Drivers of model cars, rock crawlers and boats need a steering servo that goes on working through mud, water and hard knocks. We want a waterproof digital RC servo of the standard size that drops into existing chassis, horns and receivers. We make small drive components and will sell it under our own name. Owners expect to change a damaged gear at the bench without soldering. It sits near the top of the hobby market: strength and feel come first, but cost still counts.

We cut gears down to module 0.3, and run lathes, mills, presses, hardening, plastic, rubber and metal-powder moulding, and electronics assembly. Suppliers cover castings, forgings, extrusions, springs, motors, bearings and plating.

| Need | Target or limit |
|---|---|
| Volume | 20,000 a year |
| Stall torque at 7.4 V, short time | 3.14 N m |
| Working torque, lasting | 1 N m |
| Free speed at 7.4 V | 460°/s |
| Travel for 900 to 2100 µs pulses | 65° each way |
| Free play at output | 0.6° at most |
| Side load | single 20 mm horn at stall |
| Supply | 6.0 to 7.4 V; plug contacts carry 3 A |
| Chassis opening | 41.2 × 21.2 mm |
| Mounting holes | four, 4.5 mm, on 48.2 × 10 mm, slotted to the ear ends |
| Output axis | on the long centre line, 14.2 mm from the nearer hole row |
| Horn fitting | 25-tooth spline, 5.9 mm, M3 screw |
| Lead | 230 mm or more, three-pin plug at 2.54 mm |
| Height with spline | 51 mm at most |
| Mass | 85 g at most |
| Environment | IP67, −10 to 50 °C |

# The design

**What a stall does to a 20 mm horn**

The stall torque sizes the teeth, shafts and stops. On a 20 mm horn, 3.14 N m is 157 N of side load just outside the case. The lasting case is 1 N m, and there heat governs, because a sealed body has no airflow. The chassis opening limits the body, so I take 40.6 × 20.4 mm. With 1.2 mm walls, that leaves a gear room of 38.2 × 18 mm.

**A motor that can turn round quickly**

A coreless motor, 17 mm across and 20 mm long, gives 20,000 rpm free at 7.4 V, and 25 mN m stalled at 7.4 A. Its basket-shaped rotor, 1.5 g at about 7 mm radius, has at most 7.4 × 10⁻⁸ kg m² of inertia. Through 255:1 that is 0.0048 kg m² at the horn, which 3.14 N m brings to 460°/s in about 12 ms. A solid iron core of 14.8 × 12 mm would weigh about 16 g and have six times the inertia, so the steering would lag.

**The ratio has a narrow window**

I allow 7% loss in lead, fuse and bridge, and expect four greased meshes to pass on 60%. Torque then needs at least 3.14 / (0.025 × 0.93 × 0.6) = 225:1. Speed allows at most 20,000 × 6 / 460 = 261:1. Teeth of 9:45, 11:48, 13:46 and 10:33 give 255:1.

Three meshes would have less friction, but they don't fit. The room holds a last wheel of about 17 mm, which is 3.3:1 at module 0.5. The other two would each need 8.8:1, and a 79-tooth wheel at module 0.3 is 23.7 mm across.

**Folding four meshes into 38 mm**

In a row, the centre distances add up to 36.6 mm, and the end gears bring that to about 47 mm. So the first and third gears share a centre pin, and the second returns to a pin almost above the motor, 0.75 mm off its axis. That pin can't pass through the motor pinion. A tower on the gear deck therefore carries the pin above the pinion, and the second wheel is a bell that reaches down over the tower.

**Steel where the torque arrives**

The last mesh carries 3.14 / 0.00825 = 381 N on a 5 mm face. That is 381 / (5 × 0.5) = 152 MPa before the tooth's form factor of about 4.1, so roughly 630 MPa at the root. Flank pressure is near 2,000 MPa. Brass would yield, so the output gear and the three compound gears are case-hardened 16MnCr5. The motor pinion sees only 25 mN m and can be brass. Pressed on, it could be changed only with its motor, which is soldered to the board. So its broached hole slides on two flats of the shaft, 2 mm long and 1.02 mm wide. At stall their edges bear 25 / (2 × 2 × 0.51² / 3) = 72 MPa, which brass stands.

Each compound gear is a pinion whose shortened teeth are pressed into a matching broached hole, so the teeth carry the torque. Pinions and wheels are turned and hobbed. The output gear has a spline, a socket and a pin hole besides its teeth, so at 20,000 a year it is metal injection moulded, then hobbed and ground.

The compound gears turn on hardened 2 mm pins. At stall the lower end of the centre pin takes about 220 N, 3.9 mm from the third pinion: 220 × 3.9 / 0.785 = 1,100 MPa in bending, which calls for a fully hardened needle roller.

**Two bearings and a short shaft**

The tooth force, 381 / cos 20° = 405 N, acts 2.6 mm above the lower bearing's middle and 7.3 mm below the upper one's. They take about 300 and 105 N. A 6 × 10 × 2.5 bearing is rated at 220 N static, which is enough above for the tooth force alone, but not below. The lower one is therefore 6 × 12 × 3, rated at 295 N, about level with its load. It sits inside the output gear on a hollow pedestal of the deck, so it adds little height, and the potentiometer's shaft passes up through it.

**Getting 4 W out of a sealed box**

Two amperes hold about 25 × 2 / 7.4 × 255 × 0.6 = 1.03 N m, and the 1 Ω winding then makes 4 W. The middle case is aluminium with a 17.2 mm cradle round the motor, and paste fills the gap. A nylon wall would add about 4 × 0.0016 / (0.3 × 0.00107) = 20 K and spread little heat.

The case is a 6063 extrusion, sawn and milled at both ends. A die casting needs draft: 1° over 25 mm would open the cradle by 0.44 mm a side.

**Plastic covers, milled where gears depend on them**

Gear cover, deck and bottom cover are moulded in PA6-GF30. Moulding gives the cover its ears, bosses and stop blocks in one shot. Moulded centres would wander too much for module 0.3, so cover and deck keep stock at their seats and are milled to a position of 0.04 mm, or 0.08 mm at the motor. The cover locates on the deck's milled edge and stands 0.1 mm off the case, so its six screws clamp the deck.

A 2 mm hardened pin in the output gear meets cupped blocks at 100° each way, well outside the commanded 65°. At stall the pin pushes with 3.14 / 0.0058 = 541 N on 2 × 2.85 mm of nylon, 95 MPa. That is close to the material's strength, and warm, moist nylon bears less. The stops are for accidents only, and even for those they need a larger contact when they move.

**Keeping water out**

A 1 mm ring lies in a 7.6 mm gland round the 5.98 mm journal, squeezed by 19%. It passes over 20° lead-ins on spline and journal at assembly. A 0.6 mm ring closes each case joint, bonded seals lie under all eight outside screw heads, and a silicone grommet bedded in sealant closes the lead's notch.

**Board, current and wires**

One four-layer board lies at the bottom, held against ledges by foam. It reads a 5 kΩ potentiometer that an acetal coupler turns without play. Stall current would overload the plug, so the controller allows 7 A for 0.5 s and then 2 A: √((0.5 × 49 + 9.5 × 4) / 10) = 2.5 A rms over 10 s. It also keeps the low-side transistors off under 4.7 V, because the gate driver turns the high side on when it locks out.

The 265 mm lead leaves low on the end wall nearest the output. No wire crosses a moving joint. The potentiometer's wires are folded, so that the board or the deck can come out on them.

**Building it and opening it again**

Motor and potentiometer are screwed under the deck, which drops into the case. The centre pin, first gear, second gear, output gear and third gear follow, then the ring and the cover with its two top screws. Board and grommet go in from below, then the bottom cover with four long and two short screws.

To change a steel gear, the owner removes the two top and four long screws. The short ones keep the electronics shut, and nothing is unsoldered. For the motor pinion, the gears come out and the two motor screws are undone from above. The motor stays in its cradle, and the deck rises up to 14 mm on the potentiometer's wires, which leaves about 10 mm above the pinion. A cranked fork, 0.4 mm thick and sold with the pinion, goes into the 0.5 mm gap under it and levers it off. The new one slides on with a trace of low-strength thread lock. The long screws form their threads in nylon, so they must be restarted by hand in the old thread.

**Check against the brief**

- Volume: not shown. The moulds and the extrusion die suit 20,000 a year, but the machine hours for 160,000 hobbed gears and the milled seats have to be worked out.
- Gear change without soldering: met for the four steel gears and, with the deck lifted, for the motor pinion. Wear between the pinion and its flats is to be tested.
- Stall torque: 3.56 N m calculated, and 3.14 N m needs 53% through the meshes; to be tested, then trimmed by the current limit.
- Working torque: 1.03 N m at 2 A, but missed in still air above about 8 °C at best. Copper at 70 °C has 1.2 times its resistance at 20 °C, so the 4 W become 4.8 W, and more in a winding hotter than its case. With about 65 cm² of surface at 12 W/(m² K), the case warms by 4.8 / (0.0065 × 12) = 62 K, and the controller cuts the current from 70 °C. Would about 1.03 × √(20 / 62) = 0.6 N m do at 50 °C? That is a question for the buyer; heating at 50 °C is still to be tested.
- Speed: 20,000 / 255 rpm is 471°/s before gear drag; a thin margin, to be tested.
- Travel: the stops at 100° leave room for 65° each way; the controller's program sets it, so to be tested.
- Play: the teeth give 0.26°; pins and journal bring the estimate to 0.48°. At the limits of the milled positions the last mesh adds 2 × 0.02 × tan 20° / 8.25 = 0.10°, and a third pinion's bore at its upper limit adds 0.01 / 8.25 = 0.07°. That makes 0.65°, so the worst servos miss; they need closer seats and bores, or paired gears, then a test.
- Horn side load: missed on bearing rating. The horn's 157 N acts 4.9 mm above the upper bearing's middle and can add 235 N there or, when it pushes the other way, 78 N at the lower one. That makes about 340 N against 220 N static, or 380 N against 295 N. As drawn, repeated full stalls on a single horn will dent them. Both must give way to bearings rated above these loads, 13 mm across or more, and the stop must move out of the upper one's way into the cover. That costs room at boss and gear; the walls left there and a new place for the stop have to be worked out.
- Supply and plug: to be tested. The current limit is set for 2.5 A rms with 7 A peaks, but it reads its shunt without an amplifier, a weak signal at 2 A; its error has to be worked out, or an amplifier added. The low-voltage cut-off is to be tried on a weak supply.
- Opening: the width is met at 20.4 mm. The servo goes in tilted, lead first, and needs at least √(40.6² + 5.5²) = 41.0 of the 41.2 mm; to be tried with a gauge.
- Mounting holes, output axis and horn fitting: met, with four slotted 4.5 mm holes on 48.2 × 10 mm, the axis 24.1 − 9.9 = 14.2 mm from the nearer row, and 25 teeth on 5.9 mm with an M3 thread.
- Lead: met, 265 mm with the standard plug.
- Height: met, 45.9 mm.
- Mass: not shown yet. 71 g is planned, and the pieces add up to an estimated 76 g; wires, board components, grease, paste and larger bearings come on top, so it has to be weighed against the 85 g.
- IP67 and −10 to 50 °C: to be tested.
- Hard knocks: not shown. The last mesh's flanks bear about 3.14 × (2,400 / 1,990)² = 4.6 N m for short times; what a knock on the horn, or a run into the stop at full speed, puts on them has to be worked out.
- Cost: not costed, which must be done before release. Milling the moulded seats is the price of free-running fine gears.

**Still open**

The model below doesn't have the first two changes yet. All three points hold up its release:

- stronger output bearings, with the stop moved and its contact enlarged
- closer gear seats and bores, or paired gears, against the play
- the buyer's answer on lasting torque in still air

design.py (build123d, millimetres) builds the pieces and their assembly, and ends with product, the parts list, where each made piece names the folder of its shop programs. Its other words: bodies: what moves as one, the first standing still; joins: how the copies of a body hold; joints: a tree, each at 0 in the pose drawn; stops: copies that meet at the end of a range; couples: gears, screws, belts and cables; cables: drawn only; order: each copy with the way it comes from, and how far; show: about six seconds of the product at work; yearly: how many are made in a year; spec: the ratings, loads, sizes and flows of such a product; drives: what moves each axis; tolerances: datums, sizes and fits that matter, by piece. Part 1 of 2:

FILE: design.py
"""Waterproof digital servo of standard size, with a coreless motor and steel gears in four spur meshes.

Pieces are drawn with z along the output axis and x along the body."""
import math
from collections import namedtuple

from build123d import *


# ---- Body
LENGTH, WIDTH, CORNER = 40.6, 20.4, 2.2
BOTTOM_H, CASE_H, COVER_H = 3, 25, 12
WALL = 1.2
DRAFT, BORE_DRAFT = 1, 0.5  # degrees
LEAD_IN, INSIDE_R = 0.3, 0.4
ROOM_L, ROOM_W, ROOM_R = LENGTH - 2 * WALL, WIDTH - 2 * WALL, 1.6  # the register of both case joints
REGISTER_PLAY, LIP_PLAY, POCKET_PLAY = 0.01, 0.05, 0.1  # a side: the deck in the gear cover, the bottom cover's lip, and both in the case
RIM_GAP = 0.1  # the gear cover stands off the case's rim, so that its six screws clamp the deck
SEAT_RELIEF = 0.15  # the bottom cover's bosses stand back, so that it shuts on the case's rim
STOCK, MOUTH_STOCK = 0.2, 0.1  # moulded on where deck and gear cover are milled

# ---- Mounting ears: the standard servo pattern
EARS_L, EAR_T, EAR_ROOT_W, EAR_TIP_W, EAR_R, EAR_BLEND = 54, 2.5, 18.6, 18, 2, 2
MOUNT_L, MOUNT_W, MOUNT_D, MOUNT_SLOT = 48.2, 10, 4.5, 2.4
RIB_T, RIB_L, RIB_H, RIB_FLAT = 1, 5.5, 1.8, 1.6

# ---- Output: the standard 25T servo spline with its M3 horn screw
OUTPUT_X = -9.9
BOSS_D, BOSS_H, BOSS_R = 13.2, 2, 0.7
SPLINE_TEETH, SPLINE_D, SPLINE_ROOT_D, SPLINE_L, SPLINE_LAND = 25, 5.9, 5.2, 3.8, 0.16
HORN_THREAD, HORN_THREAD_L, HORN_DRILL, HORN_HOLE_L, HORN_SINK_D = 3, 6, 2.5, 8.5, 4.2  # depths
TRAVEL, COMMANDED = 100, 65  # degrees to each stop, and for pulses of 900 and 2100 microseconds

# ---- Case screws
SIDE_X, SIDE_Y = -2.9, 7.9
SIDE_SCREWS = [(SIDE_X, SIDE_Y), (SIDE_X, -SIDE_Y)]
RECESS_D, TOP_RECESS, BOTTOM_RECESS, RECESS_WALL, RECESS_EDGE_R = 4.1, 1.9, 2, 0.9, 0.3
SMALL_THREAD, SMALL_PITCH, SMALL_DRILL, SMALL_CLEAR = 1.6, 0.35, 1.25, 1.8
SMALL_THREAD_L, SMALL_HOLE_L, SIDE_BOSS_D, SIDE_LUG_D = 4.8, 6.2, 3.4, 4.6
CAP_HEAD_D, CAP_HEAD_H, CAP_KEY = 3, 1.6, 1.5  # ISO 4762 M1.6
TOP_SCREW_L, BOTTOM_SCREW_L, MOTOR_SCREW_L = 18, 6, 3
CORNER_X, CORNER_Y = 17.4, 7.3
CORNER_SCREWS = [(i * CORNER_X, j * CORNER_Y) for i in (-1, 1) for j in (-1, 1)]
LONG_SCREW_D, LONG_SCREW_L, LONG_CLEAR, LONG_GUIDE, LONG_PILOT, CORNER_BOSS_D = 2, 35, 2.3, 2.2, 1.75, 4

# ---- Seals
SHAFT_CORD, GLAND_D, GLAND_H = 1, 7.6, 1.15
RING_LEAD_ANGLE, RING_LEAD_D, RING_LEAD_R = 20, 5.5, 0.5  # the shaft ring's lead-ins on spline and journal (ISO 3601-2); they start inside the ring as it lies in its gland
CASE_CORD, REBATE_W, REBATE_H = 0.6, 0.75, 0.45
# Under each outside screw head lies a bonded seal. Its steel ring spreads the screw's 150 N over the flat floor of the recess, at 19 MPa (M1.6) and 24 MPa (2 mm).
SEAL_D, SEAL_T, SEAL_LIP_W, SEAL_LIP_PROUD = 3.9, 0.3, 0.35, 0.04


# ---- Gears
class Gear(namedtuple("Gear", "module teeth shift backlash addendum")):
    @property
    def pitch_r(self):
        return self.module * self.teeth / 2

    @property
    def tip_r(self):
        return self.pitch_r + self.module * (self.addendum + self.shift)

    @property
    def root_r(self):
        return self.pitch_r - self.module * (1.25 - self.shift)


def gear_pair(module, pinion_teeth, wheel_teeth, backlash):
    """A pinion with shortened tips and its wheel, shifted equally both ways; each is thinned by half the mesh's backlash."""
    return Gear(module, pinion_teeth, SHIFT, backlash / 2, PINION_ADDENDUM), Gear(module, wheel_teeth, -SHIFT, backlash / 2, 1)


PRESSURE_ANGLE, SHIFT, PINION_ADDENDUM = 20, 0.45, 0.85  # the steel pinions keep tip lands of 0.44 x module and more; contact ratios are 1.33 and more
FINE, COARSE = 0.3, 0.5  # modules; the first two meshes would be 0.25, finer than the finest hob
MOTOR_PINION, FIRST_WHEEL = gear_pair(FINE, 9, 45, 0.06)
FIRST_PINION, SECOND_WHEEL = gear_pair(FINE, 11, 48, 0.04)
SECOND_PINION, THIRD_WHEEL = gear_pair(FINE, 13, 46, 0.034)
THIRD_PINION, OUTPUT_WHEEL = gear_pair(COARSE, 10, 33, 0.02)  # 255:1 in all; teeth, pins and journal leave 0.48 degrees of play at the output
# At 3.14 N m the last mesh carries 381 N: 1990 MPa on the flanks and 630 MPa at the roots, where case-hardened teeth bear 2400 and over 1500 for short times.
CENTRE_X = OUTPUT_X + OUTPUT_WHEEL.pitch_r + THIRD_PINION.pitch_r
MOTOR_X = CENTRE_X + FIRST_WHEEL.pitch_r + MOTOR_PINION.pitch_r
OUTER_X = CENTRE_X + SECOND_WHEEL.pitch_r + FIRST_PINION.pitch_r
MOTOR_PINION_L, FIRST_WHEEL_T, SECOND_WHEEL_T, THIRD_WHEEL_T, OUTPUT_WHEEL_T = 2, 1, 1.4, 2.8, 5
GEAR_CHAMFER, GEAR_CLEAR, END_PLAY = 0.15, 0.25, 0.1  # teeth pass each other and the housing by GEAR_CLEAR; milled seats set the end play, with no shims
BELL_D, BELL_BORE, BELL_ROOF = 9.6, 7.6, 2.1
FIRST_PINION_L = FIRST_WHEEL_T + SECOND_WHEEL_T + 2 * GEAR_CLEAR
SECOND_PINION_L = BELL_ROOF + GEAR_CLEAR + THIRD_WHEEL_T
THIRD_PINION_L = OUTPUT_WHEEL_T + GEAR_CLEAR + THIRD_WHEEL_T
BELL_H = SECOND_WHEEL_T + GEAR_CLEAR + OUTPUT_WHEEL_T
STUB_D = {FIRST_PINION: 3.6, SECOND_PINION: 4.25, THIRD_PINION: 5.6}  # the teeth are turned down to this where the wheel is pressed on
PILOT_D = {FIRST_PINION: 3.05, SECOND_PINION: 3.7, THIRD_PINION: 4.6}  # the wheel's hole before it is broached
STUB_PRESS = 0.015  # a light press: the teeth carry the torque, and each wheel is shut in endwise
# The pinions' bores are too small for the grinder: they are reamed before the thin case goes on, then gauged, and lapped at the bench if tight
PIN_BORE, PIN_BORE_BAND = {FIRST_PINION: 2.02, SECOND_PINION: 2.01, THIRD_PINION: 2.01}, [-0.007, 0.01]
PIN_D, PIN_SEAT_D, CENTRE_PIN_L, OUTER_PIN_L, PIN_END_GAP = 2, 1.98, 14.5, 9.8, 0.15
BUSH_D, BUSH_L, BUSH_FLANGE_D, BUSH_FLANGE_T, BUSH_SEAT_D, BUSH_SEAT_L, BUSH_CHAMFER = 5.6, 1.6, 6.4, 0.2, 5.56, 1.65, 0.2
# Tolerances of the milled seats. Centres close by 0.04 at most, and 0.06 at the motor, whose pilot is cut from the other side; with the play on the pins every mesh stays free.
GEAR_POSITION, MOTOR_POSITION, SEAT_BAND, SEAT_PLACE = 0.04, 0.08, [-0.01, 0.01], 0.02

# ---- Output gear and its bearings, MR106 above and MR126 below
Bearing = namedtuple("Bearing", "d width inner_d outer_bore")
BEARING_BORE, UPPER_BEARING, LOWER_BEARING = 6, Bearing(10, 2.5, 7, 9), Bearing(12, 3, 7.7, 10.4)
UPPER_SEAT_D, LOWER_SEAT_D = 9.98, 11.99
SKIRT_D, SKIRT_H, COLLAR_D, COLLAR_H, RELIEF_D, RELIEF_H = 14, 1.6, 6.8, 3.45, 9.4, 0.3
JOURNAL_L, COLLAR_FILLET = 4.35, 0.5
JOURNAL_D = 5.98  # ground to h6, so that with its nickel on it still slides into the upper bearing's standard bore (ISO 492)
STOP_PIN_D, STOP_PIN_L, STOP_PIN_R, STOP_PIN_DEPTH, STOP_PIN_SEAT_D = 2, 6, 5.8, 2.9, 2.05  # bonded and shut in, as the moulded hole is too rough for a press
COUPLER_L, COUPLER_W, COUPLER_H, COUPLER_R, COUPLER_PLAY, COUPLER_PRESS = 5, 4, 2, 1, 0.2, 0.06
CRUSH_D, CRUSH_PITCH, CRUSH_PRESS = 0.8, 2.2, 0.16  # ribs that take the play out between coupler and gear; the press is over both sides

# ---- Gear cover
TOP_EDGE_R = 0.8
BEARING_BOSS_D, BUSH_BOSS_D, SPINE_W, SHAFT_HOLE_D, STOP_CUP_D = 12.6, 7.6, 2, 6.2, 2.2
LABEL_L, LABEL_W, LABEL_R, LABEL_T, LABEL_X, LABEL_MARGIN = 11.5, 16.2, 1, 0.1, 9.5, 0.15

# ---- Middle case, its inside
CASE_WALL, CRADLE_D, POST_D, POST_SLIT, PROFILE_R = 1.4, 17.2, 4.8, 1.5, 0.5
LEDGE_X, LEDGE_Y = -13.6, 6.6  # the board bears here
DECK_POCKET, BOARD_POCKET, CRADLE_RELIEF, CRADLE_RELIEF_W = 3.5, 1.2, 0.4, 11
# The lead leaves at the bottom joint, and nothing stands out higher than 5.5: tilted, the servo drops into an opening of 41.2 x 21.2
LEAD_Z, NOTCH_W, NOTCH_H, NOTCH_R = 1.5, 6.8, 2.6, 1

# ---- Gear deck
DECK_T, DECK_H, RIM_H, RIM_T = 1.7, 5.6, 4.5, 0.95
TOWER_D, CHAMBER_D, CHAMBER_H, VENT_D = 7, 4.2, 3.7, 1.2
PEDESTAL_D, PEDESTAL_BORE = 7.2, 3.4
BRACE_T, BRACE_H, BRACE_ANGLE = 1.3, 1.2, 65
POT_BOSS_D, POT_BOSS_H, POT_PILOT = 3.4, 3.5, 1.5
MOTOR_PLAY, POT_PLAY, PILOT_DEPTH = 0.02, 0.05, 1
MOTOR_HEAD_SEAT_D, MOTOR_HEAD_SINK = 3.5, 0.3

# ---- Bottom cover
BOTTOM_EDGE_R, LIP_T, LIP_H = 0.5, 0.85, BOARD_POCKET - SEAT_RELIEF

# ---- Motor and potentiometer
MOTOR_D, MOTOR_L, MOTOR_NOSE_D, MOTOR_NOSE_H, MOTOR_SHAFT_D, MOTOR_SHAFT_L = 17, 20, 5, 0.8, 1.5, 3.3
MOTOR_FLATS, MOTOR_PINION_PLAY, MOTOR_SCREW_Y, MOTOR_FACE_T = 1.1, 0.02, 5.5, 3  # the pinion slides on two flats, so that the owner can change it
CAN_T, BRUSH_CAP_T, MAGNET_D, MAGNET_END, BASKET_D, BASKET_T = 0.8, 1.5, 12.6, 15.5, 14.8, 0.8
MOTOR_TAB_X, MOTOR_TAB_Y, MOTOR_TAB_W, MOTOR_TAB_L = 5.9, 3.5, 1.5, 2.7
POT_L, POT_W, POT_H, POT_BUSH_D, POT_BUSH_H, POT_EAR_T, POT_SCREW_Y = 11, 10, 4.3, 4.6, 1, 1, 6.9
POT_SHAFT_D, POT_FLATS, POT_SCREW_D, POT_SCREW_L = 3, 2, 1.7, 6
POT_LUG_Y, POT_LUG_PITCH, POT_LUG_L = 4, 2.5, 2

# ---- Board, foam, grommet and lead
BOARD_X0, BOARD_X1, BOARD_W, BOARD_T, BOARD_R, BOARD_PLAY = -15.9, 13.7, 15.8, 1, 0.6, 0.2
LEAD_PADS = [(-14.3, y) for y in (-2.1, 0, 2.1)]  # signal, plus, ground
POT_PADS = [(x, -6.1) for x in (-12.7, -10.9, -9.1)]  # 4 V, wiper, ground
MOTOR_PADS = [(7.35, 6.1), (7.35, -6.1)]
LEAD_HOLE_D = 1
FOAM_L, FOAM_W, FOAM_T, FOAM_X, FOAM_Y = 7, 3.2, 2, -10, 6.1
FOAM_SEAT, FOAM_SEAT_L, FOAM_SEAT_W, FOAM_SEAT_Y = 1.8, 11, 4.4, 6.4
GROMMET_FLANGE, GROMMET_FLANGE_T, GROMMET_NOSE, GROMMET_NOSE_H = 0.7, 0.9, 1.5, 2.5
GROMMET_SQUEEZE, GROMMET_PITCH, GROMMET_HOLE_D = 0.15, 1.8, 1.15
LEAD_D, MOTOR_WIRE_D, POT_WIRE_D = 1.3, 1, 0.7
PLUG_L, PLUG_W, PLUG_T, PLUG_PITCH = 14, 7.9, 2.6, 2.54  # the standard three-pin hobby plug

# ---- Heights along the output axis, from the back of the bottom cover
Z_CASE = BOTTOM_H
Z_COVER = Z_CASE + CASE_H + RIM_GAP
Z_TOP = Z_COVER + COVER_H
Z_DECK = Z_CASE + CASE_H - DECK_POCKET
Z_FLOOR = Z_DECK + DECK_T
Z_FEET = Z_DECK + DECK_H
Z_BOARD = Z_CASE + BOARD_POCKET - BOARD_T
Z_POT = Z_DECK - POT_BOSS_H - POT_EAR_T
Z_FIRST = Z_FLOOR + BUSH_FLANGE_T
Z_THIRD = Z_FIRST + FIRST_PINION_L
Z_SECOND = Z_THIRD + THIRD_PINION_L - SECOND_PINION_L
Z_OUTPUT = Z_THIRD - SKIRT_H
Z_COUPLER = Z_OUTPUT + LOWER_BEARING.width + RELIEF_H
Z_SHOULDER = Z_THIRD + OUTPUT_WHEEL_T + COLLAR_H
Z_BEARING = Z_SHOULDER + END_PLAY
Z_SEAT = Z_BEARING + UPPER_BEARING.width
Z_BUSHES = Z_THIRD + THIRD_PINION_L + END_PLAY + BUSH_FLANGE_T
Z_PIN_TOP = Z_BUSHES + BUSH_SEAT_L - PIN_END_GAP
Z_PIN_FOOT = Z_PIN_TOP - OUTER_PIN_L
Z_TIP = Z_SHOULDER + JOURNAL_L + SPLINE_L

UP = (Align.CENTER, Align.CENTER, Align.MIN)
DOWN = (Align.CENTER, Align.CENTER, Align.MAX)


# ================================================================ sketches that several pieces share
def level(z):
    return Plane.XY.offset(z)


def polar(r, degrees):
    return r * math.cos(math.radians(degrees)), r * math.sin(math.radians(degrees))


def discs(z, places, d):
    with BuildSketch(level(z)) as sketch:
        with Locations(*places):
            Circle(d / 2)
    return sketch.sketch


def room(z, grow=0):
    """The outline of the register, grown all round."""
    with BuildSketch(level(z)) as sketch:
        RectangleRounded(ROOM_L + 2 * grow, ROOM_W + 2 * grow, ROOM_R + grow)
    return sketch.sketch


def side_notches(z, d):
    """A U round each side screw, open toward its long side."""
    with BuildSketch(level(z)) as sketch:
        with Locations(*[(x, y + math.copysign(d, y)) for x, y in SIDE_SCREWS]):
            SlotCenterToCenter(2 * d, d, rotation=90)
    return sketch.sketch


def screw_bosses(z, corner_d, side_d, grow):
    """A boss at each case screw, run out into the walls and trimmed to the register."""
    with BuildSketch(level(z)) as sketch:
        with Locations(*[(x + math.copysign(corner_d / 2, x), y + math.copysign(corner_d / 2, y)) for x, y in CORNER_SCREWS]):
            RectangleRounded(2 * corner_d, 2 * corner_d, corner_d / 2)
        add(side_notches(0, side_d))
        add(room(0, grow), mode=Mode.INTERSECT)
    return sketch.sketch


def edges_at(part, z):
    """The edges that lie level at height z."""
    return [edge for edge in part.edges() if all(abs((edge @ t).Z - z) < 0.01 for t in (0, 0.5, 1))]


def sharp_corners(sketch):
    """The vertices at which two edges meet at an angle."""
    def bend(v):
        a, b = [e % end for e in sketch.edges() for end in (0, 1) if (e @ end - Vector(v)).length < 1e-4]
        return a.cross(b).length

    return [v for v in sketch.vertices() if bend(v) > 0.1]


def turned(x, *corners):
    """The half section (radius, height) of a round feature whose axis stands at x."""
    with BuildSketch(Plane.XZ) as sketch:
        with BuildLine():
            Polyline(*[(x + r, z) for r, z in corners], close=True)
        make_face()
    return sketch.sketch


def upright(x):
    return Axis((x, 0, 0), (0, 0, 1))


def half_tooth(gear, r):
    """Half the angle of an involute tooth at radius r."""
    alpha = math.radians(PRESSURE_ANGLE)
    roll = math.acos(min(1, gear.pitch_r * math.cos(alpha) / r))
    thickness = gear.module * (math.pi / 2 + 2 * gear.shift * math.tan(alpha)) - gear.backlash
    return math.degrees(thickness / (2 * gear.pitch_r) + math.tan(alpha) - alpha - math.tan(roll) + roll)


def teeth(gear, z=0):
    """The outline of a spur gear, with a tooth on +x and rounded roots."""
    base, pitch = gear.pitch_r * math.cos(math.radians(PRESSURE_ANGLE)), 360 / gear.teeth
    flank = [(r, half_tooth(gear, r)) for r in (base, (base + gear.tip_r) / 2, gear.tip_r)]
    with BuildSketch(level(z)) as sketch:
        with BuildLine():
            for a in (k * pitch for k in range(gear.teeth)):
                rising = [polar(r, a - half) for r, half in flank]
                falling = [polar(r, a + half) for r, half in flank]
                ThreePointArc(*rising)
                Line(rising[-1], falling[-1])
                ThreePointArc(*falling[::-1])
                ThreePointArc(falling[0], polar(gear.root_r, a + pitch / 2), polar(base, a + pitch - flank[0][1]))
        make_face()
    return sketch.sketch


def socket_corners(pinion):
    """The broached hole of a wheel: the shortened teeth of its pinion, tight on their tips."""
    tip, foot = (STUB_D[pinion] - STUB_PRESS) / 2, PILOT_D[pinion] / 2
    flank = [(r, half_tooth(pinion, r)) for r in (foot, (foot + tip) / 2, tip)]
    tooth = [*[(r, -half) for r, half in flank], (tip, 0), *flank[::-1]]
    return [polar(r, k * 360 / pinion.teeth + a) for k in range(pinion.teeth) for r, a in tooth]


def spline(z):
    pitch, land = 360 / SPLINE_TEETH, math.degrees(SPLINE_LAND / SPLINE_D)
    tooth = [(SPLINE_ROOT_D, land - pitch / 2), (SPLINE_D, -land), (SPLINE_D, land), (SPLINE_ROOT_D, pitch / 2 - land)]
    with BuildSketch(level(z)) as sketch:
        Polygon(*[polar(d / 2, k * pitch + a) for k in range(SPLINE_TEETH) for d, a in tooth], align=None)
    return sketch.sketch


def ring_lead(d):
    """The length over which a lead-in of the shaft ring rises to diameter d."""
    return (d - RING_LEAD_D) / 2 / math.tan(math.radians(RING_LEAD_ANGLE))


def spline_lead(tip):
    """The half section that the lead-in takes off the ends of the spline's teeth."""
    return turned(0, (RING_LEAD_D / 2, tip), (BEARING_BORE / 2, tip - ring_lead(BEARING_BORE)), (BEARING_BORE / 2, tip))


def coupler_socket(z, grow=0):
    with BuildSketch(level(z)) as sketch:
        RectangleRounded(COUPLER_L + COUPLER_PLAY + grow, COUPLER_W + COUPLER_PLAY + grow, INSIDE_R)
    return sketch.sketch


def pot_flats(z, grow=0):
    with BuildSketch(level(z)) as sketch:
        Circle((POT_SHAFT_D + grow) / 2)
        Rectangle(2 * POT_SHAFT_D, POT_FLATS + grow, mode=Mode.INTERSECT)
    return sketch.sketch


def motor_flats(z, grow=0):
    with BuildSketch(level(z)) as sketch:
        Circle((MOTOR_SHAFT_D + grow) / 2)
        Rectangle(2 * MOTOR_SHAFT_D, MOTOR_FLATS + grow, mode=Mode.INTERSECT)
    return sketch.sketch


def clamping_lugs(z, grow):
    """Where the gear cover bears on the deck: a lug at each case screw, trimmed to clear the wheels."""
    with BuildSketch(level(z)) as sketch:
        add(screw_bosses(0, CORNER_BOSS_D, SIDE_LUG_D, grow))
        for x, gear in ((OUTPUT_X, OUTPUT_WHEEL), (CENTRE_X, THIRD_WHEEL)):
            add(discs(0, [(x, 0)], 2 * (gear.tip_r + GEAR_CLEAR)), mode=Mode.SUBTRACT)
    return sketch.sketch


# ================================================================ housing
def stop_blocks(z):
    """At each end of the travel the stop pin runs into the cup of a solid block, which leans on the wall and on the side screw's boss."""
    end = 180 - TRAVEL
    with BuildSketch(level(z)) as blocks:
        with Locations((OUTPUT_X, 0)):
            Polygon((0, 0), (WIDTH, WIDTH * SIDE_Y / (SIDE_X - OUTPUT_X)), polar(WIDTH, end), align=None)
            Circle(UPPER_BEARING.d / 2 + POCKET_PLAY, mode=Mode.SUBTRACT)
        with Locations(Location((OUTPUT_X, 0), end)):
            with Locations((STOP_PIN_R, (STOP_CUP_D - STOP_PIN_SEAT_D) / 2)):
                Circle(STOP_CUP_D / 2, mode=Mode.SUBTRACT)
        mirror(about=Plane.XZ)
        add(room(0), mode=Mode.INTERSECT)
    return blocks.sketch


def gear_cover_moulding():
    """The gear cover as it leaves the mould, with stock on its rim, mouth, feet and seats."""
    ceiling, recess_floor, top = COVER_H - WALL, COVER_H - TOP_RECESS, COVER_H + BOSS_H
    feet, bosses, mouth, seat = Z_FEET - Z_COVER - STOCK, Z_BUSHES - Z_COVER - STOCK, Z_BEARING - Z_COVER, Z_SEAT - Z_COVER
    pins = [(CENTRE_X, 0), (OUTER_X, 0)]
    with BuildPart() as cover:
        with BuildSketch(level(-STOCK)):
            RectangleRounded(LENGTH, WIDTH, CORNER)
        extrude(amount=COVER_H + STOCK, taper=DRAFT)
        fillet(cover.edges().group_by(Axis.Z)[-1], TOP_EDGE_R)

        # recesses of the top screws, with rounded edges, and of the label
        extrude(side_notches(recess_floor, RECESS_D), TOP_RECESS + 1, taper=-DRAFT, mode=Mode.SUBTRACT)
        fillet([e for e in cover.edges(Select.LAST) if e.center().Z > recess_floor + 0.1], RECESS_EDGE_R)
        with BuildSketch(level(COVER_H)):
            with Locations((LABEL_X, 0)):
                RectangleRounded(LABEL_L + 2 * LABEL_MARGIN, LABEL_W + 2 * LABEL_MARGIN, LABEL_R + LABEL_MARGIN)
        extrude(amount=-LABEL_T, mode=Mode.SUBTRACT)

        # boss round the output
        extrude(discs(COVER_H, [(OUTPUT_X, 0)], BOSS_D), BOSS_H, taper=DRAFT)
        rings = cover.edges(Select.LAST).filter_by(GeomType.CIRCLE).sort_by(Axis.Z)
        fillet([rings[0], rings[-1]], BOSS_R)

        # ears, blended into the corners, each with a rib and two slotted holes
        with BuildPart() as ears:
            with BuildSketch(level(-STOCK)) as outline:
                root, tip = LENGTH / 2 - CORNER, EARS_L / 2
                half = [(tip, EAR_TIP_W / 2), (root, EAR_ROOT_W / 2), (-root, EAR_ROOT_W / 2), (-tip, EAR_TIP_W / 2)]
                Polygon(*half, *[(-x, -y) for x, y in half], align=None)
                fillet([v for v in outline.vertices() if abs(v.X) > LENGTH / 2], EAR_R)
                RectangleRounded(LENGTH, WIDTH, CORNER)
                fillet(sharp_corners(outline), EAR_BLEND)
            extrude(amount=EAR_T + STOCK, taper=DRAFT)
            fillet(edges_at(ears, EAR_T), LEAD_IN)
        with BuildSketch(Plane.XZ):
            half = [(LENGTH / 2 + RIB_L, EAR_T), (LENGTH / 2 + RIB_FLAT, EAR_T + RIB_H)]
            Polygon(*half, *[(-x, z) for x, z in half[::-1]], align=None)
        extrude(amount=RIB_T / 2, both=True)
        with BuildSketch(level(-STOCK)):
            with GridLocations(MOUNT_L, MOUNT_W, 2, 2):
                Circle(MOUNT_D / 2)
            with GridLocations(EARS_L, MOUNT_W, 2, 2):
                Rectangle(EARS_L - MOUNT_L, MOUNT_SLOT)
        extrude(amount=EAR_T + STOCK, mode=Mode.SUBTRACT)

        # gear room
        with BuildPart(mode=Mode.SUBTRACT) as hollow:
            above = ceiling + WALL / 4
            extrude(room(-STOCK, -MOUTH_STOCK), ceiling + STOCK, taper=DRAFT)
            fillet(edges_at(hollow, ceiling), INSIDE_R)
            extrude(clamping_lugs(feet, WALL / 4), above - feet, taper=-BORE_DRAFT, mode=Mode.SUBTRACT)
            extrude(side_notches(recess_floor - RECESS_WALL, RECESS_D + 2 * RECESS_WALL), TOP_RECESS, taper=-DRAFT, mode=Mode.SUBTRACT)
            blocks = Z_THIRD + OUTPUT_WHEEL_T + GEAR_CLEAR - Z_COVER
            extrude(stop_blocks(blocks), above - blocks, dir=(0, 0, 1), taper=-BORE_DRAFT, mode=Mode.SUBTRACT)
            extrude(discs(-STOCK, [(CENTRE_X, 0)], 2 * (THIRD_WHEEL.tip_r + GEAR_CLEAR + STOCK / 4)), Z_BUSHES - Z_COVER + STOCK, taper=BORE_DRAFT)
            # bosses of the bearing and the bushes, tied by a spine
            extrude(discs(mouth, [(OUTPUT_X, 0)], BEARING_BOSS_D), above - mouth, taper=-DRAFT, mode=Mode.SUBTRACT)
            extrude(discs(bosses, pins, BUSH_BOSS_D), above - bosses, taper=-DRAFT, mode=Mode.SUBTRACT)
            with BuildSketch(level(mouth)):
                with Locations((OUTPUT_X, 0)):
                    Rectangle(OUTER_X - OUTPUT_X, SPINE_W, align=(Align.MIN, Align.CENTER))
            extrude(amount=above - mouth, taper=-DRAFT, mode=Mode.SUBTRACT)

        # cored seats, seal gland and shaft hole
        cored, gland = UPPER_SEAT_D / 2 - STOCK, seat + GLAND_H
        revolve(turned(OUTPUT_X, (0, mouth), (UPPER_SEAT_D / 2 + LEAD_IN / 3, mouth), (cored, mouth + 3 * LEAD_IN), (cored, seat - STOCK),
                       (GLAND_D / 2 + LEAD_IN, seat - STOCK), (GLAND_D / 2, seat + LEAD_IN), (GLAND_D / 2, gland),
                       (SHAFT_HOLE_D / 2, gland), (SHAFT_HOLE_D / 2, top), (0, top)), upright(OUTPUT_X), mode=Mode.SUBTRACT)
        extrude(discs(bosses, pins, BUSH_SEAT_D - 2 * STOCK), BUSH_SEAT_L, mode=Mode.SUBTRACT)

        # screw holes
        extrude(discs(recess_floor, SIDE_SCREWS, SMALL_CLEAR), feet - recess_floor, taper=-BORE_DRAFT / 2, mode=Mode.SUBTRACT)
        extrude(discs(feet, CORNER_SCREWS, LONG_PILOT), ceiling - feet, taper=BORE_DRAFT, mode=Mode.SUBTRACT)
    return cover.part


def make_gear_cover():
    """Origin: the middle of the rim, which is level with the underside of the ears. Rim, register, feet and seats are milled in one set-up."""
    bosses, pins = Z_BUSHES - Z_COVER, [(CENTRE_X, 0), (OUTER_X, 0)]
    with BuildPart() as cover:
        add(gear_cover_moulding())
        Box(2 * EARS_L, 2 * WIDTH, 2 * STOCK, align=DOWN, mode=Mode.SUBTRACT)
        extrude(room(0), Z_FEET - Z_COVER, mode=Mode.SUBTRACT)
        extrude(discs(Z_BEARING - Z_COVER, [(OUTPUT_X, 0)], UPPER_SEAT_D), UPPER_BEARING.width, mode=Mode.SUBTRACT)
        extrude(discs(bosses, pins, BUSH_BOSS_D + 2 * STOCK), -2 * STOCK, mode=Mode.SUBTRACT)
        extrude(discs(bosses, pins, BUSH_SEAT_D), BUSH_SEAT_L, mode=Mode.SUBTRACT)
    return cover.part


def case_profile():
    """The extruded section: a cradle for the motor, open channels for the long screws, ledges and two screw bosses."""
    inner_l, inner_w = LENGTH - 2 * CASE_WALL, WIDTH - 2 * CASE_WALL
    with BuildSketch() as hollow:
        Rectangle(inner_l, inner_w)
        with Locations((MOTOR_X, 0)):
            Circle(CRADLE_D / 2 + CASE_WALL, mode=Mode.SUBTRACT)
            Rectangle(LENGTH, WIDTH, align=(Align.MIN, Align.CENTER), mode=Mode.SUBTRACT)
        add(screw_bosses(0, POST_D, SIDE_BOSS_D, WALL), mode=Mode.SUBTRACT)
        with Locations((LEDGE_X - POST_D / 2, LEDGE_Y + POST_D / 2), (LEDGE_X - POST_D / 2, -LEDGE_Y - POST_D / 2)):
            Rectangle(POST_D, POST_D, mode=Mode.SUBTRACT)
        fillet(sharp_corners(hollow), PROFILE_R)
    with BuildSketch() as cradle:
        with Locations((MOTOR_X, 0)):
            Circle(CRADLE_D / 2)
            Rectangle(inner_l / 2 - MOTOR_X, 2 * CORNER_Y - POST_D, align=(Align.MIN, Align.CENTER))
        fillet(sharp_corners(cradle), PROFILE_R)
    with BuildSketch() as profile:
        RectangleRounded(LENGTH, WIDTH, CORNER)
        add([hollow.sketch, cradle.sketch], mode=Mode.SUBTRACT)
        with Locations(*CORNER_SCREWS):
            Circle(LONG_CLEAR / 2, mode=Mode.SUBTRACT)
        with Locations(*[(x, y - math.copysign(POST_D / 2, y)) for x, y in CORNER_SCREWS]):
            Rectangle(POST_SLIT, POST_D, mode=Mode.SUBTRACT)
    return profile.sketch


def notch(plane, width, low, high, r=NOTCH_R):
    """The outline of the lead's notch and of the grommet in it: square below, round-cornered above."""
    with BuildSketch(plane) as sketch:
        with Locations((0, low)):
            Rectangle(width, high - low, align=(Align.CENTER, Align.MIN))
        fillet(sketch.vertices().group_by(Axis.Y)[-1], r)
    return sketch.sketch


def make_middle_case():
    """Origin: the middle of the face toward the bottom cover."""
    with BuildPart() as case:
        extrude(case_profile(), CASE_H)
        # a pocket and a rebate for the case ring at each end
        for face, way, depth, rebate in ((0, 1, BOARD_POCKET, REBATE_H), (CASE_H, -1, DECK_POCKET, REBATE_H - RIM_GAP)):
            extrude(room(face, POCKET_PLAY), way * depth, mode=Mode.SUBTRACT)
            extrude(room(face, REBATE_W), way * rebate, mode=Mode.SUBTRACT)
            extrude(discs(face + way * depth, SIDE_SCREWS, SMALL_THREAD), way * SMALL_THREAD_L, mode=Mode.SUBTRACT)
            extrude(discs(face + way * depth, SIDE_SCREWS, SMALL_DRILL), way * SMALL_HOLE_L, mode=Mode.SUBTRACT)
        # the cradle stands back from the board's live vias
        with BuildSketch(level(BOARD_POCKET)):
            with Locations((MOTOR_X - CRADLE_D / 2, 0)):
                Rectangle(CRADLE_D / 2, CRADLE_RELIEF_W)
        extrude(amount=CRADLE_RELIEF, mode=Mode.SUBTRACT)
        # open notch for the grommet
        extrude(notch(Plane.YZ.offset(-LENGTH / 2), NOTCH_W, 0, NOTCH_H), CASE_WALL, mode=Mode.SUBTRACT)
    return case.part


def make_bottom_cover():
    """Origin: the middle of its outer face."""
    boss_top, inner = BOTTOM_H + LIP_H, -LIP_PLAY - LIP_T
    with BuildPart() as cover:
        with BuildSketch(level(BOTTOM_H)):
            RectangleRounded(LENGTH, WIDTH, CORNER)
        extrude(amount=-BOTTOM_H, taper=DRAFT)
        fillet(cover.edges().group_by(Axis.Z)[0], BOTTOM_EDGE_R)
        # lip that enters the case
        extrude(room(BOTTOM_H, -LIP_PLAY), LIP_H)
        chamfer(cover.edges().group_by(Axis.Z)[-1], LEAD_IN)
        extrude(room(boss_top, inner), WALL - boss_top, taper=DRAFT, mode=Mode.SUBTRACT)
        fillet(edges_at(cover, WALL), INSIDE_R)
        # bosses
        pad_d = RECESS_D + 2 * RECESS_WALL
        extrude(screw_bosses(WALL, pad_d, pad_d, -LIP_T / 2), BOTTOM_H - WALL)
        extrude(screw_bosses(BOTTOM_RECESS, CORNER_BOSS_D, SIDE_BOSS_D, -LIP_T / 2), boss_top - BOTTOM_RECESS)
        # the lip is lower where the grommet lies on it
        with Locations((-ROOM_L / 2, 0, BOTTOM_H + REBATE_H)):
            Box(4 * LIP_T, NOTCH_W + 2 * (GROMMET_FLANGE + BOARD_PLAY), LIP_H, align=UP, mode=Mode.SUBTRACT)
        # seats of the foam pads
        with BuildSketch(level(WALL)):
            with Locations((FOAM_X, FOAM_SEAT_Y), (FOAM_X, -FOAM_SEAT_Y)):
                Rectangle(FOAM_SEAT_L, FOAM_SEAT_W)
        extrude(amount=FOAM_SEAT - WALL)
        # side screws
        extrude(side_notches(BOTTOM_RECESS, RECESS_D), -BOTTOM_RECESS, taper=-DRAFT, mode=Mode.SUBTRACT)
        extrude(discs(0, SIDE_SCREWS, SMALL_CLEAR), BOTTOM_H, mode=Mode.SUBTRACT)
        extrude(side_notches(BOTTOM_H, SMALL_CLEAR), BOARD_POCKET, mode=Mode.SUBTRACT)
        # corner screws
        extrude(discs(BOTTOM_RECESS, CORNER_SCREWS, RECESS_D), -BOTTOM_RECESS, taper=-DRAFT, mode=Mode.SUBTRACT)
        extrude(discs(0, CORNER_SCREWS, LONG_GUIDE), boss_top, mode=Mode.SUBTRACT)
    return cover.part


def tower():
    """It holds the outer pin, and is scooped on one side so that the first wheel drops past it."""
    height = Z_SECOND - Z_FLOOR + STOCK
    with BuildPart() as part:
        extrude(discs(DECK_T, [(OUTER_X, 0)], TOWER_D), height, taper=DRAFT)
        extrude(discs(DECK_T, [(CENTRE_X, 0)], 2 * (FIRST_WHEEL.tip_r + GEAR_CLEAR)), height, taper=-BORE_DRAFT, mode=Mode.SUBTRACT)
    return part.part


def gear_deck_moulding():
    """The deck as it leaves the mould, with stock on its outline, lugs and seats."""
    output, centre, motor, outer = [[(x, 0)] for x in (OUTPUT_X, CENTRE_X, MOTOR_X, OUTER_X)]
    pot_screws, motor_screws = [[(x, y), (x, -y)] for x, y in ((OUTPUT_X, POT_SCREW_Y), (MOTOR_X, MOTOR_SCREW_Y))]
    height, shoulder, pin_foot = DECK_H + STOCK, Z_OUTPUT - Z_DECK, Z_PIN_FOOT - Z_DECK + STOCK
    with BuildPart() as deck:
        # tray with a lug at each case screw; its corners are closed, so that the case ring lies against it all round
        extrude(room(0, STOCK + POCKET_PLAY / 2), height, taper=BORE_DRAFT)
        with BuildPart(mode=Mode.SUBTRACT) as tray:
            extrude(room(RIM_H, -RIM_T), DECK_T - RIM_H, taper=DRAFT)
            fillet(edges_at(tray, DECK_T), INSIDE_R)
            extrude(room(RIM_H, WALL), height - RIM_H)
            extrude(clamping_lugs(height, WALL / 2), DECK_T - height, taper=-BORE_DRAFT, mode=Mode.SUBTRACT)
        extrude(discs(0, CORNER_SCREWS, LONG_GUIDE), height, taper=-BORE_DRAFT / 2, mode=Mode.SUBTRACT)
        extrude(side_notches(0, SMALL_CLEAR), height, taper=-BORE_DRAFT, mode=Mode.SUBTRACT)

        # braces from the pedestal to the rim
        with BuildSketch(level(DECK_T)):
            with Locations(*output):
                for angle in (BRACE_ANGLE, -BRACE_ANGLE):
                    Rectangle(LENGTH, BRACE_T, rotation=angle)
            add(room(0, -RIM_T / 2), mode=Mode.INTERSECT)
        extrude(amount=BRACE_H, taper=DRAFT)

        # hollow pedestal for the lower bearing, with the potentiometer's pilot and bosses under it
        top, journal = shoulder + LOWER_BEARING.width, BEARING_BORE / 2 + STOCK
        revolve(turned(OUTPUT_X, (0, DECK_T), (PEDESTAL_D / 2, DECK_T), (PEDESTAL_D / 2, shoulder + STOCK), (journal, shoulder + STOCK),
                       (journal, top - LEAD_IN - STOCK), (BEARING_BORE / 2 - LEAD_IN, top), (0, top)), upright(OUTPUT_X))
        extrude(discs(0, output, PEDESTAL_BORE), top, taper=BORE_DRAFT, mode=Mode.SUBTRACT)
        extrude(discs(0, output, POT_BUSH_D + POT_PLAY), PILOT_DEPTH, mode=Mode.SUBTRACT)
        extrude(discs(0, pot_screws, POT_BOSS_D), -POT_BOSS_H, taper=BORE_DRAFT)
        extrude(discs(-POT_BOSS_H, pot_screws, POT_PILOT), POT_BOSS_H + DECK_T, taper=BORE_DRAFT, mode=Mode.SUBTRACT)

        # seat of the centre bush
        extrude(discs(DECK_T, centre, BUSH_BOSS_D), STOCK)
        extrude(discs(0, centre, BUSH_SEAT_D - 2 * STOCK), DECK_T + STOCK, mode=Mode.SUBTRACT)

        # tower over the motor pinion, and the motor's pilot and screws
        add(tower())
        extrude(discs(0, motor, MOTOR_NOSE_D - 2 * STOCK), PILOT_DEPTH - STOCK, mode=Mode.SUBTRACT)
        extrude(discs(0, motor, CHAMBER_D), CHAMBER_H, taper=DRAFT, mode=Mode.SUBTRACT)
        extrude(discs(0, outer, VENT_D), pin_foot, mode=Mode.SUBTRACT)
        extrude(discs(pin_foot, outer, PIN_SEAT_D - 2 * STOCK), OUTER_PIN_L, mode=Mode.SUBTRACT)
        extrude(discs(0, motor_screws, SMALL_CLEAR), DECK_T, mode=Mode.SUBTRACT)
        extrude(discs(DECK_T, motor_screws, MOTOR_HEAD_SEAT_D), -MOTOR_HEAD_SINK, mode=Mode.SUBTRACT)
    return deck.part


def make_gear_deck():
    """Origin: the middle of the underside. Register, lugs, pedestal and pin seats are milled in one set-up.."""
    output, centre, outer = [[(x, 0)] for x in (OUTPUT_X, CENTRE_X, OUTER_X)]
    with BuildPart() as deck:
        add(gear_deck_moulding())
        with BuildPart(mode=Mode.INTERSECT) as register:
            extrude(room(-POT_BOSS_H, -REGISTER_PLAY), POT_BOSS_H + DECK_H)
            chamfer(register.edges().group_by(Axis.Z)[-1], LEAD_IN)
            extrude(discs(DECK_H, outer, TOWER_D), Z_SECOND - Z_FEET)
            extrude(discs(DECK_H, output, PEDESTAL_D), LOWER_BEARING.width)
        with BuildSketch(level(Z_OUTPUT - Z_DECK)):
            with Locations(*output):
                Circle(LOWER_BEARING.d / 2)
                Circle(BEARING_BORE / 2, mode=Mode.SUBTRACT)
        extrude(amount=LOWER_BEARING.width, mode=Mode.SUBTRACT)
        extrude(discs(DECK_T, centre, BUSH_BOSS_D + 2 * STOCK), 2 * STOCK, mode=Mode.SUBTRACT)
        extrude(discs(0, centre, BUSH_SEAT_D), DECK_T, mode=Mode.SUBTRACT)
        extrude(discs(Z_PIN_FOOT - Z_DECK, outer, PIN_SEAT_D), OUTER_PIN_L, mode=Mode.SUBTRACT)
        extrude(discs(0, [(MOTOR_X, 0)], MOTOR_NOSE_D + MOTOR_PLAY), PILOT_DEPTH, mode=Mode.SUBTRACT)
    return deck.part


def make_label():
    with BuildPart() as label:
        with BuildSketch():
            RectangleRounded(LABEL_L, LABEL_W, LABEL_R)
        extrude(amount=LABEL_T)
    return label.part


def make_grommet():
    """Origin: on the outer face of the case's end wall, level with its bottom rim."""
    neck_w, neck_h, flange_w = NOTCH_W + 2 * GROMMET_SQUEEZE, NOTCH_H + GROMMET_SQUEEZE, NOTCH_W + 2 * GROMMET_FLANGE
    with BuildPart() as grommet:
        extrude(notch(level(0), neck_w, REBATE_H, neck_h), -CASE_WALL)
        extrude(notch(level(0), neck_w, 0, neck_h), REBATE_W - WALL)
        extrude(notch(level(-CASE_WALL), flange_w, REBATE_H, NOTCH_H + GROMMET_FLANGE), -GROMMET_FLANGE_T)
        extrude(notch(level(0), flange_w, 0, GROMMET_NOSE_H), GROMMET_NOSE)
        fillet(grommet.edges().group_by(Axis.Z)[-1], LEAD_IN)
        with Locations((0, LEAD_Z)):
            with GridLocations(GROMMET_PITCH, 0, 3, 1):
                Hole(GROMMET_HOLE_D / 2)
    return grommet.part


# ================================================================ gear train
def bore_section(d, length):
    r, c = d / 2, GEAR_CHAMFER / 2
    return turned(0, (0, 0), (r + c, 0), (r, c), (r, length - c), (r + c, length), (0, length))


def pinion(gear, length, stub_l):
    """A pinion whose first stub_l of teeth are turned down for its wheel."""
    stub_d = STUB_D[gear]
    with BuildPart() as part:
        extrude(teeth(gear), length)
        revolve(turned(0, (stub_d / 2 - LEAD_IN / 2, 0), (2 * gear.tip_r, 0), (2 * gear.tip_r, stub_l), (stub_d / 2, stub_l), (stub_d / 2, LEAD_IN)), mode=Mode.SUBTRACT)
        revolve(bore_section(PIN_BORE[gear], length), mode=Mode.SUBTRACT)
    return part.part


def wheel(gear, thickness, its_pinion):
    with BuildPart() as part:
        with BuildSketch():
            add(teeth(gear))
            Polygon(*socket_corners(its_pinion), align=None, mode=Mode.SUBTRACT)
        extrude(amount=thickness)
    return part.part


def make_motor_pinion():
    with BuildPart() as part:
        extrude(teeth(MOTOR_PINION), MOTOR_PINION_L)
        extrude(motor_flats(0, MOTOR_PINION_PLAY), MOTOR_PINION_L, mode=Mode.SUBTRACT)
    return part.part


def make_first_wheel():
    return wheel(FIRST_WHEEL, FIRST_WHEEL_T, FIRST_PINION)


def make_first_pinion():
    return pinion(FIRST_PINION, FIRST_PINION_L, FIRST_WHEEL_T)


def make_second_wheel():
    """A bell that reaches down over the deck's tower, with its teeth at the mouth."""
    with BuildPart() as bell:
        extrude(teeth(SECOND_WHEEL), SECOND_WHEEL_T)
        Cylinder(BELL_D / 2, BELL_H, align=UP)
        chamfer(bell.edges().group_by(Axis.Z)[-1], LEAD_IN)
        Cylinder(BELL_BORE / 2, BELL_H - BELL_ROOF, align=UP, mode=Mode.SUBTRACT)
        with BuildSketch():
            Polygon(*socket_corners(SECOND_PINION), align=None)
        extrude(amount=BELL_H, mode=Mode.SUBTRACT)
    return bell.part


def make_second_pinion():
    return pinion(SECOND_PINION, SECOND_PINION_L, BELL_ROOF)


def make_third_wheel():
    return wheel(THIRD_WHEEL, THIRD_WHEEL_T, THIRD_PINION)


def make_third_pinion():
    return pinion(THIRD_PINION, THIRD_PINION_L, THIRD_WHEEL_T)


def make_output_gear():
    """Origin: the middle of the mouth of the lower bearing's seat."""
    wheel_top, shoulder, tip = SKIRT_H + OUTPUT_WHEEL_T, Z_SHOULDER - Z_OUTPUT, Z_TIP - Z_OUTPUT
    journal_top, socket = tip - SPLINE_L, Z_COUPLER - Z_OUTPUT
    lead_foot = journal_top - ring_lead(JOURNAL_D)
    with BuildPart() as gear:
        revolve(turned(0, (0, 0), (SKIRT_D / 2, 0), (SKIRT_D / 2, wheel_top), (COLLAR_D / 2, wheel_top), (COLLAR_D / 2, shoulder), (JOURNAL_D / 2, shoulder),
                       (JOURNAL_D / 2, lead_foot), (RING_LEAD_D / 2, journal_top), (0, journal_top)))
        fillet(min(edges_at(gear, wheel_top), key=lambda edge: edge.length), COLLAR_FILLET)
        fillet(edges_at(gear, lead_foot), RING_LEAD_R)
        extrude(teeth(OUTPUT_WHEEL, SKIRT_H), OUTPUT_WHEEL_T)
        # the spline's teeth run on into the journal's lead-in, so that the shaft ring meets no step
        extrude(spline(lead_foot), tip - lead_foot)
        revolve(spline_lead(tip), mode=Mode.SUBTRACT)
        with Locations((0, 0, tip)):
            CounterSinkHole(HORN_THREAD / 2, HORN_SINK_D / 2, HORN_THREAD_L, counter_sink_angle=90)
            Hole(HORN_DRILL / 2, HORN_HOLE_L)
        revolve(turned(0, (0, 0), (LOWER_BEARING.d / 2 + LEAD_IN, 0), (LOWER_SEAT_D / 2, LEAD_IN), (LOWER_SEAT_D / 2, LOWER_BEARING.width),
                       (RELIEF_D / 2, LOWER_BEARING.width), (RELIEF_D / 2, socket), (0, socket)), mode=Mode.SUBTRACT)
        extrude(coupler_socket(socket), COUPLER_H + RELIEF_H, mode=Mode.SUBTRACT)
        extrude(discs(wheel_top, [(-STOP_PIN_R, 0)], STOP_PIN_SEAT_D), -STOP_PIN_DEPTH, mode=Mode.SUBTRACT)
    return gear.part


def make_coupler():
    with BuildPart() as rib:
        Cylinder(CRUSH_D / 2, COUPLER_H - LEAD_IN, align=UP)
        chamfer(rib.edges().sort_by(Axis.Z)[-1], CRUSH_D / 3)
    with BuildPart() as coupler:
        with BuildSketch():
            RectangleRounded(COUPLER_L, COUPLER_W, COUPLER_R)
        extrude(amount=COUPLER_H)
        chamfer(coupler.edges().group_by(Axis.Z)[-1], LEAD_IN)
        proud = COUPLER_PLAY + CRUSH_PRESS - CRUSH_D
        with GridLocations(CRUSH_PITCH, COUPLER_W + proud, 2, 2):
            add(rib.part)
        with GridLocations(COUPLER_L + proud, 0, 2, 1):
            add(rib.part)
        extrude(pot_flats(0, -COUPLER_PRESS), COUPLER_H, mode=Mode.SUBTRACT)
    return coupler.part


def make_pin_bush():
    """Origin: under the flange; the shank points to +z. Its knurl is not drawn"""
    with BuildPart() as bush:
        Cylinder(BUSH_D / 2, BUSH_L, align=UP)
        chamfer(bush.edges().sort_by(Axis.Z)[-1], BUSH_CHAMFER)
        Cylinder(BUSH_FLANGE_D / 2, BUSH_FLANGE_T, align=DOWN)
        with Locations(Plane(origin=(0, 0, -BUSH_FLANGE_T), z_dir=(0, 0, -1))):
            CounterSinkHole(PIN_D / 2, PIN_D / 2 + LEAD_IN, counter_sink_angle=90)
    return bush.part


# ================================================================ board and foam
def board_outline():
    with BuildSketch() as sketch:
        with Locations(((BOARD_X0 + BOARD_X1) / 2, 0)):
            Rectangle(BOARD_X1 - BOARD_X0, BOARD_W)
        add(screw_bosses(0, CORNER_BOSS_D + 2 * BOARD_PLAY, SIDE_BOSS_D + 2 * BOARD_PLAY, 0), mode=Mode.SUBTRACT)
        fillet(sketch.vertices().group_by(Axis.X)[-1], BOARD_R)
    return sketch.sketch


def make_control_board():
    with BuildPart() as board:
        extrude(board_outline(), BOARD_T)
        extrude(discs(0, LEAD_PADS, LEAD_HOLE_D), BOARD_T, mode=Mode.SUBTRACT)
    return board.part


def make_foam_pad():
    with BuildPart() as pad:
        with BuildSketch():
            RectangleRounded(FOAM_L, FOAM_W, BOARD_R)
        extrude(amount=FOAM_T)
    return pad.part

# ================================================================ bought parts
def make_motor_stator():
    """Can, tube magnet, bushes and brush cap. Origin: the middle of the front face."""
    bore, can = MOTOR_SHAFT_D / 2 + 0.02, MOTOR_D / 2 - CAN_T
    with BuildPart() as stator:
        revolve(turned(0, (bore, MOTOR_NOSE_H), (MOTOR_NOSE_D / 2 - LEAD_IN, MOTOR_NOSE_H), (MOTOR_NOSE_D / 2, MOTOR_NOSE_H - LEAD_IN), (MOTOR_NOSE_D / 2, 0), (MOTOR_D / 2, 0),
                       (MOTOR_D / 2, LEAD_IN - MOTOR_L), (MOTOR_D / 2 - LEAD_IN, -MOTOR_L), (0, -MOTOR_L), (0, BRUSH_CAP_T - MOTOR_L), (can, BRUSH_CAP_T - MOTOR_L),
                       (can, -MOTOR_FACE_T), (MAGNET_D / 2, -MOTOR_FACE_T), (MAGNET_D / 2, -MAGNET_END), (bore, -MAGNET_END), (bore, 2 - MAGNET_END),
                       (2 * bore, 2 - MAGNET_END), (2 * bore, -2), (bore, -2)))
        extrude(discs(0, [(0, MOTOR_SCREW_Y), (0, -MOTOR_SCREW_Y)], SMALL_THREAD), -MOTOR_FACE_T + 0.2, mode=Mode.SUBTRACT)
        with Locations((MOTOR_TAB_X, MOTOR_TAB_Y, -MOTOR_L), (MOTOR_TAB_X, -MOTOR_TAB_Y, -MOTOR_L)):
            Box(0.3, MOTOR_TAB_W, MOTOR_TAB_L, align=DOWN)
    return stator.part


def make_motor_rotor():
    """Shaft, commutator and copper basket. The pinion stands on the foot of the shaft's two flats."""
    foot = MOTOR_SHAFT_L - MOTOR_PINION_L
    shaft, basket, disc, end = MOTOR_SHAFT_D / 2, BASKET_D / 2, -MAGNET_END - 0.5, BRUSH_CAP_T - MOTOR_L + 0.1
    with BuildPart() as rotor:
        revolve(turned(0, (0, foot), (shaft, foot), (shaft, disc), (basket - BASKET_T, disc),
                       (basket - BASKET_T, -MOTOR_FACE_T - 0.5), (basket, -MOTOR_FACE_T - 0.5), (basket, disc - 1), (2 * shaft, disc - 1), (2 * shaft, end), (0, end)))
        extrude(motor_flats(foot), MOTOR_PINION_L)
        chamfer(rotor.edges().group_by(Axis.Z)[-1], GEAR_CHAMFER)
    return rotor.part


def make_potentiometer_body():
    """Origin: the middle of the back face."""
    with BuildPart() as body:
        with BuildSketch():
            RectangleRounded(POT_L, POT_W, 1)
        extrude(amount=POT_H)
        with BuildSketch():
            SlotCenterToCenter(2 * POT_SCREW_Y, POT_BOSS_D - 0.2, rotation=90)
            with GridLocations(0, 2 * POT_SCREW_Y, 1, 2):
                Circle(POT_SCREW_D / 2 + 0.1, mode=Mode.SUBTRACT)
        extrude(amount=POT_EAR_T)
        Cylinder(POT_BUSH_D / 2, POT_H + POT_BUSH_H, align=UP)
        chamfer(body.edges().sort_by(Axis.Z)[-1], LEAD_IN)
        extrude(discs(POT_EAR_T, [(0, 0)], POT_SHAFT_D + 0.04), POT_H + POT_BUSH_H, mode=Mode.SUBTRACT)
        with Locations(*[(k * POT_LUG_PITCH, POT_LUG_Y) for k in (-1, 0, 1)]):
            Box(1, 0.3, POT_LUG_L, align=DOWN)
    return body.part


def make_potentiometer_shaft():
    with BuildPart() as shaft:
        extrude(discs(POT_EAR_T + 0.1, [(0, 0)], POT_SHAFT_D), Z_COUPLER - Z_POT - POT_EAR_T - 0.1)
        extrude(pot_flats(Z_COUPLER - Z_POT), COUPLER_H)
        chamfer(shaft.edges().group_by(Axis.Z)[-1], LEAD_IN)
    return shaft.part


def ring(bore, d, width):
    with BuildPart() as part:
        Cylinder(d / 2, width, align=UP)
        Hole(bore / 2)
        chamfer(part.edges().filter_by(GeomType.CIRCLE), min(0.1, width / 5))
    return part.part


def inner_ring(bearing):
    return ring(BEARING_BORE, bearing.inner_d, bearing.width)


def outer_ring(bearing):
    """With the balls and cage as one ring, which stands back from its faces"""
    with BuildPart() as outer:
        add(ring(bearing.outer_bore, bearing.d, bearing.width))
        with Locations((0, 0, 0.3)):
            add(ring(bearing.inner_d + 0.04, bearing.d - 0.5, bearing.width - 0.6))
    return outer.part


def dowel(d, length):
    with BuildPart() as pin:
        Cylinder(d / 2, length, align=UP)
        chamfer(pin.edges().filter_by(GeomType.CIRCLE), d / 10)
    return pin.part


def make_shaft_ring():
    with BuildPart() as part:
        Torus((BEARING_BORE + SHAFT_CORD) / 2, SHAFT_CORD / 2)
    return part.part


def seal_ring(screw_d):
    """The steel ring of a bonded seal."""
    with BuildPart() as part:
        Cylinder(SEAL_D / 2, SEAL_T, align=UP)
        Hole(screw_d / 2 + SEAL_LIP_W)
    return part.part


def seal_lip(screw_d):
    """The rubber inside that ring, as sold: it stands proud on both faces, and grips the screw so that the seal is captive."""
    bore, crest, ring_r = screw_d / 2, screw_d / 2 + SEAL_LIP_W / 2, screw_d / 2 + SEAL_LIP_W
    with BuildPart() as part:
        revolve(turned(0, (bore, SEAL_T / 3), (crest, -SEAL_LIP_PROUD), (ring_r, 0), (ring_r, SEAL_T), (crest, SEAL_T + SEAL_LIP_PROUD), (bore, 2 * SEAL_T / 3)))
    return part.part


def make_case_ring():
    """A round O-ring, as it lies in the rebate."""
    path = room(0, CASE_CORD / 2).wire()
    with BuildPart() as part:
        with BuildSketch(Plane(path @ 0, z_dir=path % 0)):
            Circle(CASE_CORD / 2)
        sweep(path=path)
    return part.part


def cap_screw(length):
    with BuildPart() as screw:
        Cylinder(CAP_HEAD_D / 2, CAP_HEAD_H, align=UP)
        fillet(screw.edges().sort_by(Axis.Z)[-1], 0.2)
        Cylinder(SMALL_THREAD / 2, length, align=DOWN)
        chamfer(screw.edges().sort_by(Axis.Z)[0], 0.2)
        with BuildSketch(level(CAP_HEAD_H)):
            RegularPolygon(CAP_KEY / 2, 6, major_radius=False)
        extrude(amount=-0.9, mode=Mode.SUBTRACT)
    return screw.part


def pan_screw(d, length, head_d, head_h, point):
    with BuildPart() as screw:
        revolve(turned(0, (0, -length), (d / 2 - min(point, 0.4 * d), -length), (d / 2, point - length), (d / 2, 0), (head_d / 2, 0), (head_d / 2, head_h), (0, head_h)))
        fillet(screw.edges().filter_by(GeomType.CIRCLE).sort_by(Axis.Z)[-1], head_h / 2)
        with BuildSketch(level(head_h)):
            Rectangle(d, d / 4)
            Rectangle(d / 4, d)
        extrude(amount=-head_h / 2, mode=Mode.SUBTRACT)
    return screw.part


def make_plug():
    """Origin: where the wires enter; the three sockets open toward +z. A key on the signal side lets it in one way only."""
    with BuildPart() as plug:
        Box(PLUG_W, PLUG_T, PLUG_L, align=UP)
        with Locations((0.4 - PLUG_W / 2, PLUG_T / 2, PLUG_L / 3)):
            Box(0.8, 1.6, 2 * PLUG_L / 3, align=UP)
        with Locations((0, 0, PLUG_L)):
            with GridLocations(PLUG_PITCH, 0, 3, 1):
                Box(1, 1, PLUG_L / 2, align=DOWN, mode=Mode.SUBTRACT)
    return plug.part


# ================================================================ assembly
LYING = Pos(0, 0, WIDTH / 2) * Rot(90, 0, 0)
AXIS = [0, -1, 0]
BACK = [0, 1, 0]


def place(x=0, y=0, z=0, turn=0, flip=False):
    return LYING * Pos(x, y, z) * Rot(0, 0, turn) * Rot(180 * flip, 0, 0)


def point(x, y, z):
    return [x, -z, y + WIDTH / 2]


def in_mesh(pinion_gear, wheel_gear, wheel_turn, bearing):
    """The turn of a pinion that stands in the direction `bearing` from its wheel, so that its gaps meet the wheel's teeth."""
    return (bearing + 180 + (180 - (wheel_turn - bearing) * wheel_gear.teeth) / pinion_gear.teeth) % (360 / pinion_gear.teeth)


def wire(d, colour, *stations):
    """A wire through (place, heading) stations that are given along the servo's own axes."""
    return {"d": d, "finish": f"{colour} plastic", "through": [["case", point(*p), [h[0], -h[2], h[1]]] for p, h in stations]}


# The lead, 265 long, turns round the end of the body and lies coiled on edge behind it
COIL_X, COIL_Z, COIL_RADII = 1, -22, (18, 17, 16, 15, 8)
FOLD_LOW, FOLD_R = 11, 2.4
